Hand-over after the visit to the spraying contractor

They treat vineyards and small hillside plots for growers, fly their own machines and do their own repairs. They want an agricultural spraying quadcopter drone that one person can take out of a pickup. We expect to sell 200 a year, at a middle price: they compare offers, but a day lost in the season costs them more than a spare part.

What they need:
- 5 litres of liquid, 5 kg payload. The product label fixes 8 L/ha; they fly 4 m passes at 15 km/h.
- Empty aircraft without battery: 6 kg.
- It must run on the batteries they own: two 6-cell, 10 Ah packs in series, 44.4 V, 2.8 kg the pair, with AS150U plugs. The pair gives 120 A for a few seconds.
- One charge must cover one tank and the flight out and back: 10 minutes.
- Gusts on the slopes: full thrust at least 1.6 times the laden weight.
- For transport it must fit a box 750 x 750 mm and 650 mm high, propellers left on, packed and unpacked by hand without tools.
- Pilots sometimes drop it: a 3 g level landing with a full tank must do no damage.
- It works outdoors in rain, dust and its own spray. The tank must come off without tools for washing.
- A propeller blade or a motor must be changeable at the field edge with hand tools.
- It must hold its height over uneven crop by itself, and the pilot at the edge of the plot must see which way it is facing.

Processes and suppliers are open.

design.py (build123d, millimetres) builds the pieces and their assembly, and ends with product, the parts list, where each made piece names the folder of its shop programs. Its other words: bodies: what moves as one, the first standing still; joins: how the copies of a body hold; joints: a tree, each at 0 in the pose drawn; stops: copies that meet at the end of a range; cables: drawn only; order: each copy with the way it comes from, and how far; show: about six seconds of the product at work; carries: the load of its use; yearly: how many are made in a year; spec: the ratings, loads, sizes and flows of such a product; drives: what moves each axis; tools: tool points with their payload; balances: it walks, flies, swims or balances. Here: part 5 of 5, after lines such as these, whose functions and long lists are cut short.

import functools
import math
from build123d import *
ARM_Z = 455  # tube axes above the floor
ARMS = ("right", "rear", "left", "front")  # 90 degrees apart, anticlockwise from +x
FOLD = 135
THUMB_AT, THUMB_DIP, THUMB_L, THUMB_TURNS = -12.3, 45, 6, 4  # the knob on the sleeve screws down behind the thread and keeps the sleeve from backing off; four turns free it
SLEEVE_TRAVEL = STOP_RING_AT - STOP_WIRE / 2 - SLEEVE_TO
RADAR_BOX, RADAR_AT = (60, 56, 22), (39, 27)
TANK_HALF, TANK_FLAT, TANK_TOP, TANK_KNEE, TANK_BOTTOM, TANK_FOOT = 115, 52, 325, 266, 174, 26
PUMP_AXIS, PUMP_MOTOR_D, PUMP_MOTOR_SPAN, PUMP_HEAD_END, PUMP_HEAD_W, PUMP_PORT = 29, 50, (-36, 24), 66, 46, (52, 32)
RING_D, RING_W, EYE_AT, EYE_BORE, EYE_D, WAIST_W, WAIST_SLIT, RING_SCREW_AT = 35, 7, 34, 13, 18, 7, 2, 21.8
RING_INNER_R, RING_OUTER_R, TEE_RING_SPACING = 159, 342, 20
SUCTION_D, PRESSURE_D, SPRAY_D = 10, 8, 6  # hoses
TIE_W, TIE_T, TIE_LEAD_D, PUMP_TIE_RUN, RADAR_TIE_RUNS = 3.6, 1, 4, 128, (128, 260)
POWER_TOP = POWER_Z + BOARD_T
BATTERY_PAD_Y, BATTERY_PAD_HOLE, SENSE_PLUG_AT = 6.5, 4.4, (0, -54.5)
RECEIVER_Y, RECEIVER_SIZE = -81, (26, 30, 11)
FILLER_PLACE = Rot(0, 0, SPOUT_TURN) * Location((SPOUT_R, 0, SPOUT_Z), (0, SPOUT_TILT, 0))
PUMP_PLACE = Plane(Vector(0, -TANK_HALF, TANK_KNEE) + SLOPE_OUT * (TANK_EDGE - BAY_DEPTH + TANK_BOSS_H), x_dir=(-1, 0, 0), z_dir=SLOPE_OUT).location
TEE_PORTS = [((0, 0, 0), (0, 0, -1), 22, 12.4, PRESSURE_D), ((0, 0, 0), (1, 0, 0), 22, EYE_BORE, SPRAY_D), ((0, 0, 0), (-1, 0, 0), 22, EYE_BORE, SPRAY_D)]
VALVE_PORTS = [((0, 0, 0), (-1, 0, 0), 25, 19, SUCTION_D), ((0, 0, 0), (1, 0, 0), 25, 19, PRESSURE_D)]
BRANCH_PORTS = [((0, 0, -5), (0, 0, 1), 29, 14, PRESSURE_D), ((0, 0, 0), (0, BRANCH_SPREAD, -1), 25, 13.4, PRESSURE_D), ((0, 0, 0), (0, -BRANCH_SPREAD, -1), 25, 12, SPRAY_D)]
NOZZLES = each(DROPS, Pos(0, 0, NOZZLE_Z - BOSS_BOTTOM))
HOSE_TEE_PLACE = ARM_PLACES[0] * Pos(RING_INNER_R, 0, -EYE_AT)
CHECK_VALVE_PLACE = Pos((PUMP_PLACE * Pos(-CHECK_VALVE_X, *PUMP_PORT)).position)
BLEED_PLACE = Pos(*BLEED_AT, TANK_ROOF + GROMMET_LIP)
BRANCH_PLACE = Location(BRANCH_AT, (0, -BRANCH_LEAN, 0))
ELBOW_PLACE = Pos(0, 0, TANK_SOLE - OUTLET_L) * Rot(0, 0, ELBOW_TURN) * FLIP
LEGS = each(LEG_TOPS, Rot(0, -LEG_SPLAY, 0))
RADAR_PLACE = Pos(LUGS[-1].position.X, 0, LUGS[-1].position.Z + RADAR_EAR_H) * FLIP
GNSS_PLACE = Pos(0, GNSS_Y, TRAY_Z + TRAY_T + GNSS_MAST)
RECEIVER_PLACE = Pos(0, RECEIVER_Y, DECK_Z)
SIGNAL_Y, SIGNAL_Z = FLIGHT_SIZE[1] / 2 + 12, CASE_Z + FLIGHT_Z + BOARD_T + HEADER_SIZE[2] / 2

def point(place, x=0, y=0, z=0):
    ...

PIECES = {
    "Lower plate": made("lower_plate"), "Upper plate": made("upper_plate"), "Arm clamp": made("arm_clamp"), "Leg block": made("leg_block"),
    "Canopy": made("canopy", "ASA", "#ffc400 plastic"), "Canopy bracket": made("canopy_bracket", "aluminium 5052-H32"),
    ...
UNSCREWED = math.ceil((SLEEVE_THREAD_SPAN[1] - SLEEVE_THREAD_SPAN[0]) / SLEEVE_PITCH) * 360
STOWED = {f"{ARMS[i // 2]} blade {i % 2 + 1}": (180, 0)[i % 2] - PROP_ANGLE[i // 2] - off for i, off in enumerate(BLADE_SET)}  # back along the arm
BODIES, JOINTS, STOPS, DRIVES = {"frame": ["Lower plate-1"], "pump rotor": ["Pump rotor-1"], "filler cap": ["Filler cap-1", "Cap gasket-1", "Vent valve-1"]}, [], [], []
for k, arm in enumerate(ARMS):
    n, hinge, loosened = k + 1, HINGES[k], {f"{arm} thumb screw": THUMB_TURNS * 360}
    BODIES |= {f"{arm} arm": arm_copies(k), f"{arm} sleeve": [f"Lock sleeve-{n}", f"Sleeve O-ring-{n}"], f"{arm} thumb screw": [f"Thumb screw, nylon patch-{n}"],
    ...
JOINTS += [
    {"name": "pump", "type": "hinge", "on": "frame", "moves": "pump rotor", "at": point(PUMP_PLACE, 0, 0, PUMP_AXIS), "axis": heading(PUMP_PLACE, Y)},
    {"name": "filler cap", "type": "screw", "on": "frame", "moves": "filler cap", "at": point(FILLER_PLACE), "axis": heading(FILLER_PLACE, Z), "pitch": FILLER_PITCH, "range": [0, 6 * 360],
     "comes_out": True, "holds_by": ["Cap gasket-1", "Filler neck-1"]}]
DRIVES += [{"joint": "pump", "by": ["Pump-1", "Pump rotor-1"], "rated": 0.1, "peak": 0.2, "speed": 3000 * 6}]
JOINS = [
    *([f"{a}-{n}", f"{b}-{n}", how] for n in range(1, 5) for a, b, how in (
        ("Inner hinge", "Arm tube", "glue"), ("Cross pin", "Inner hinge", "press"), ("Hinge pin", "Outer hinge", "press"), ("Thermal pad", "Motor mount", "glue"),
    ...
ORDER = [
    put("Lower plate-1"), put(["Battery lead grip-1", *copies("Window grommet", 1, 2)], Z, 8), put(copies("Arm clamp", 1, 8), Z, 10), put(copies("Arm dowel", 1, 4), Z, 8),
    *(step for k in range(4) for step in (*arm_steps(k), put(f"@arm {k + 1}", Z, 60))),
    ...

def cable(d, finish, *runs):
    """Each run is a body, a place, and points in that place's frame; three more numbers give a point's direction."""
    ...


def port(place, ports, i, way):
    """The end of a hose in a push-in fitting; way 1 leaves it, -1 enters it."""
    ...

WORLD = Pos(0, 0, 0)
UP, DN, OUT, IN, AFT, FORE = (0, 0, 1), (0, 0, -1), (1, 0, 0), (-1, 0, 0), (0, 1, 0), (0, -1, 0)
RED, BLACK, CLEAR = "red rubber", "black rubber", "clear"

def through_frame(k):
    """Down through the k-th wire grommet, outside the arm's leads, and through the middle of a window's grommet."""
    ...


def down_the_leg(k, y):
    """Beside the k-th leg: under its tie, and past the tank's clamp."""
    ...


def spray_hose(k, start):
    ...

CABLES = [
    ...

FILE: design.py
    cable(TIE_LEAD_D, BLACK, ("frame", WORLD, (-4.5, SIGNAL_Y, SIGNAL_Z, *AFT), (-14, 67, SIGNAL_Z + 4), (-42, 72, 510)), *through_frame(1),
          ("frame", WORLD, (-62, 34, 402), (-112, 32, 364)), down_the_leg(2, 10), ("frame", LEGS[2], (0, 10, -200, *DN), (0, 10, -RADAR_TIE_RUNS[1], *DN)),
          ("frame", RADAR_PLACE, (8, -32, -22), (20, -26, 1), (28, RADAR_AT[1] - RADAR_BOX[1] / 2, 14, *AFT))),
    cable(3, BLACK, ("frame", GNSS_PLACE, (9, -8, 0, *DN)), ("frame", WORLD, (3, SIGNAL_Y, SIGNAL_Z, *FORE))),
    cable(2.5, BLACK, ("frame", RECEIVER_PLACE, (8, 11, RECEIVER_SIZE[2], *UP)), ("frame", WORLD, (7, -68, 502), (4.5, -SIGNAL_Y, SIGNAL_Z, *AFT))),
    cable(3, RED, ("frame", WORLD, (SENSE_PLUG_AT[0], SENSE_PLUG_AT[1] - 2.5, POWER_TOP + 2, *FORE), (0, -70, 501.5, *UP), (0, -57, SIGNAL_Z, *AFT), (0, -SIGNAL_Y, SIGNAL_Z, *AFT))),
    cable(SUCTION_D, CLEAR, ("frame", ELBOW_PLACE, (12, 0, 16.5, *OUT), (27, 0, 16.5, *OUT)), ("frame", WORLD, (-62, -76, 122), (-98, -104, 164)), ("frame", PUMP_PLACE, (PUMP_HEAD_W / 2 + 17, *PUMP_PORT, *IN))),
    cable(SUCTION_D, CLEAR, ("frame", PUMP_PLACE, (-PUMP_HEAD_W / 2 - 17, *PUMP_PORT, *IN)), port(CHECK_VALVE_PLACE, VALVE_PORTS, 0, -1)),
    cable(PRESSURE_D, CLEAR, port(CHECK_VALVE_PLACE, VALVE_PORTS, 1, 1), ("frame", WORLD, (165, -96, 206), (208, -40, 222), (204, 12, 268)), port(BRANCH_PLACE, BRANCH_PORTS, 1, -1)),
    cable(PRESSURE_D, CLEAR, port(BRANCH_PLACE, BRANCH_PORTS, 0, 1), port(HOSE_TEE_PLACE, TEE_PORTS, 0, -1)),
    cable(SPRAY_D, CLEAR, port(BRANCH_PLACE, BRANCH_PORTS, 2, 1), ("frame", WORLD, (186, -42, 298), (160, -80, 314), (118, -86, 338)), ("frame", BLEED_PLACE, (0, -26, 10, *AFT), (0, -8, 10, *AFT))),
    spray_hose(0, [port(HOSE_TEE_PLACE, TEE_PORTS, 1, 1)]),
    spray_hose(2, [port(HOSE_TEE_PLACE, TEE_PORTS, 2, 1), ("frame", WORLD, (0, -22, 416), (-RING_INNER_R, 0, ARM_Z - EYE_AT, *IN))]),
]

product = {
    "name": "Agricultural spraying quadcopter drone",
    "yearly": 200,
    "pieces": PIECES,
    "bodies": BODIES,
    "joins": JOINS,
    "joints": JOINTS,
    "stops": STOPS,
    "drives": DRIVES,
    "balances": True,  # it flies
    "tools": [{"on": "Tank-1", "at": [0, 0, TANK_KNEE], "payload_kg": 5}],
    "carries": [{"on": ["Tank-1"], "newtons": 77}],  # 5 L and a battery of 2.8 kg
    "cables": CABLES,
    "order": ORDER,
    "show": [
        {"move": {**{f"{arm} rotor": 1080 for arm in ARMS}, "pump": 1080}, "seconds": 3, "steady": True},
        {"move": {**STOWED, **{f"{arm} thumb screw": THUMB_TURNS * 360 for arm in ARMS}}, "seconds": 1},
        {"move": {**{f"{arm} lock.turn": UNSCREWED for arm in ARMS}, **{f"{arm} lock.slide": SLEEVE_TRAVEL for arm in ARMS}}, "seconds": 1},
        {"move": {f"{arm} fold": FOLD for arm in ARMS}, "seconds": 2}],
    "spec": {"grams": 6000, "volts": 44.4, "watts": 1800, "use": "outdoor, wet", "flows": [
        {"of": "water", "bar": 0.05, "in": point(FILLER_PLACE, 0, 0, 10), "out": point(ELBOW_PLACE, 24, 0, 16.5), "bore": 6},
        *({"of": "water", "bar": 3.5, "in": point(nozzle, 0, 0, 1), "out": point(nozzle, 0, 0, -55), "bore": 2} for nozzle in NOZZLES)]},
}
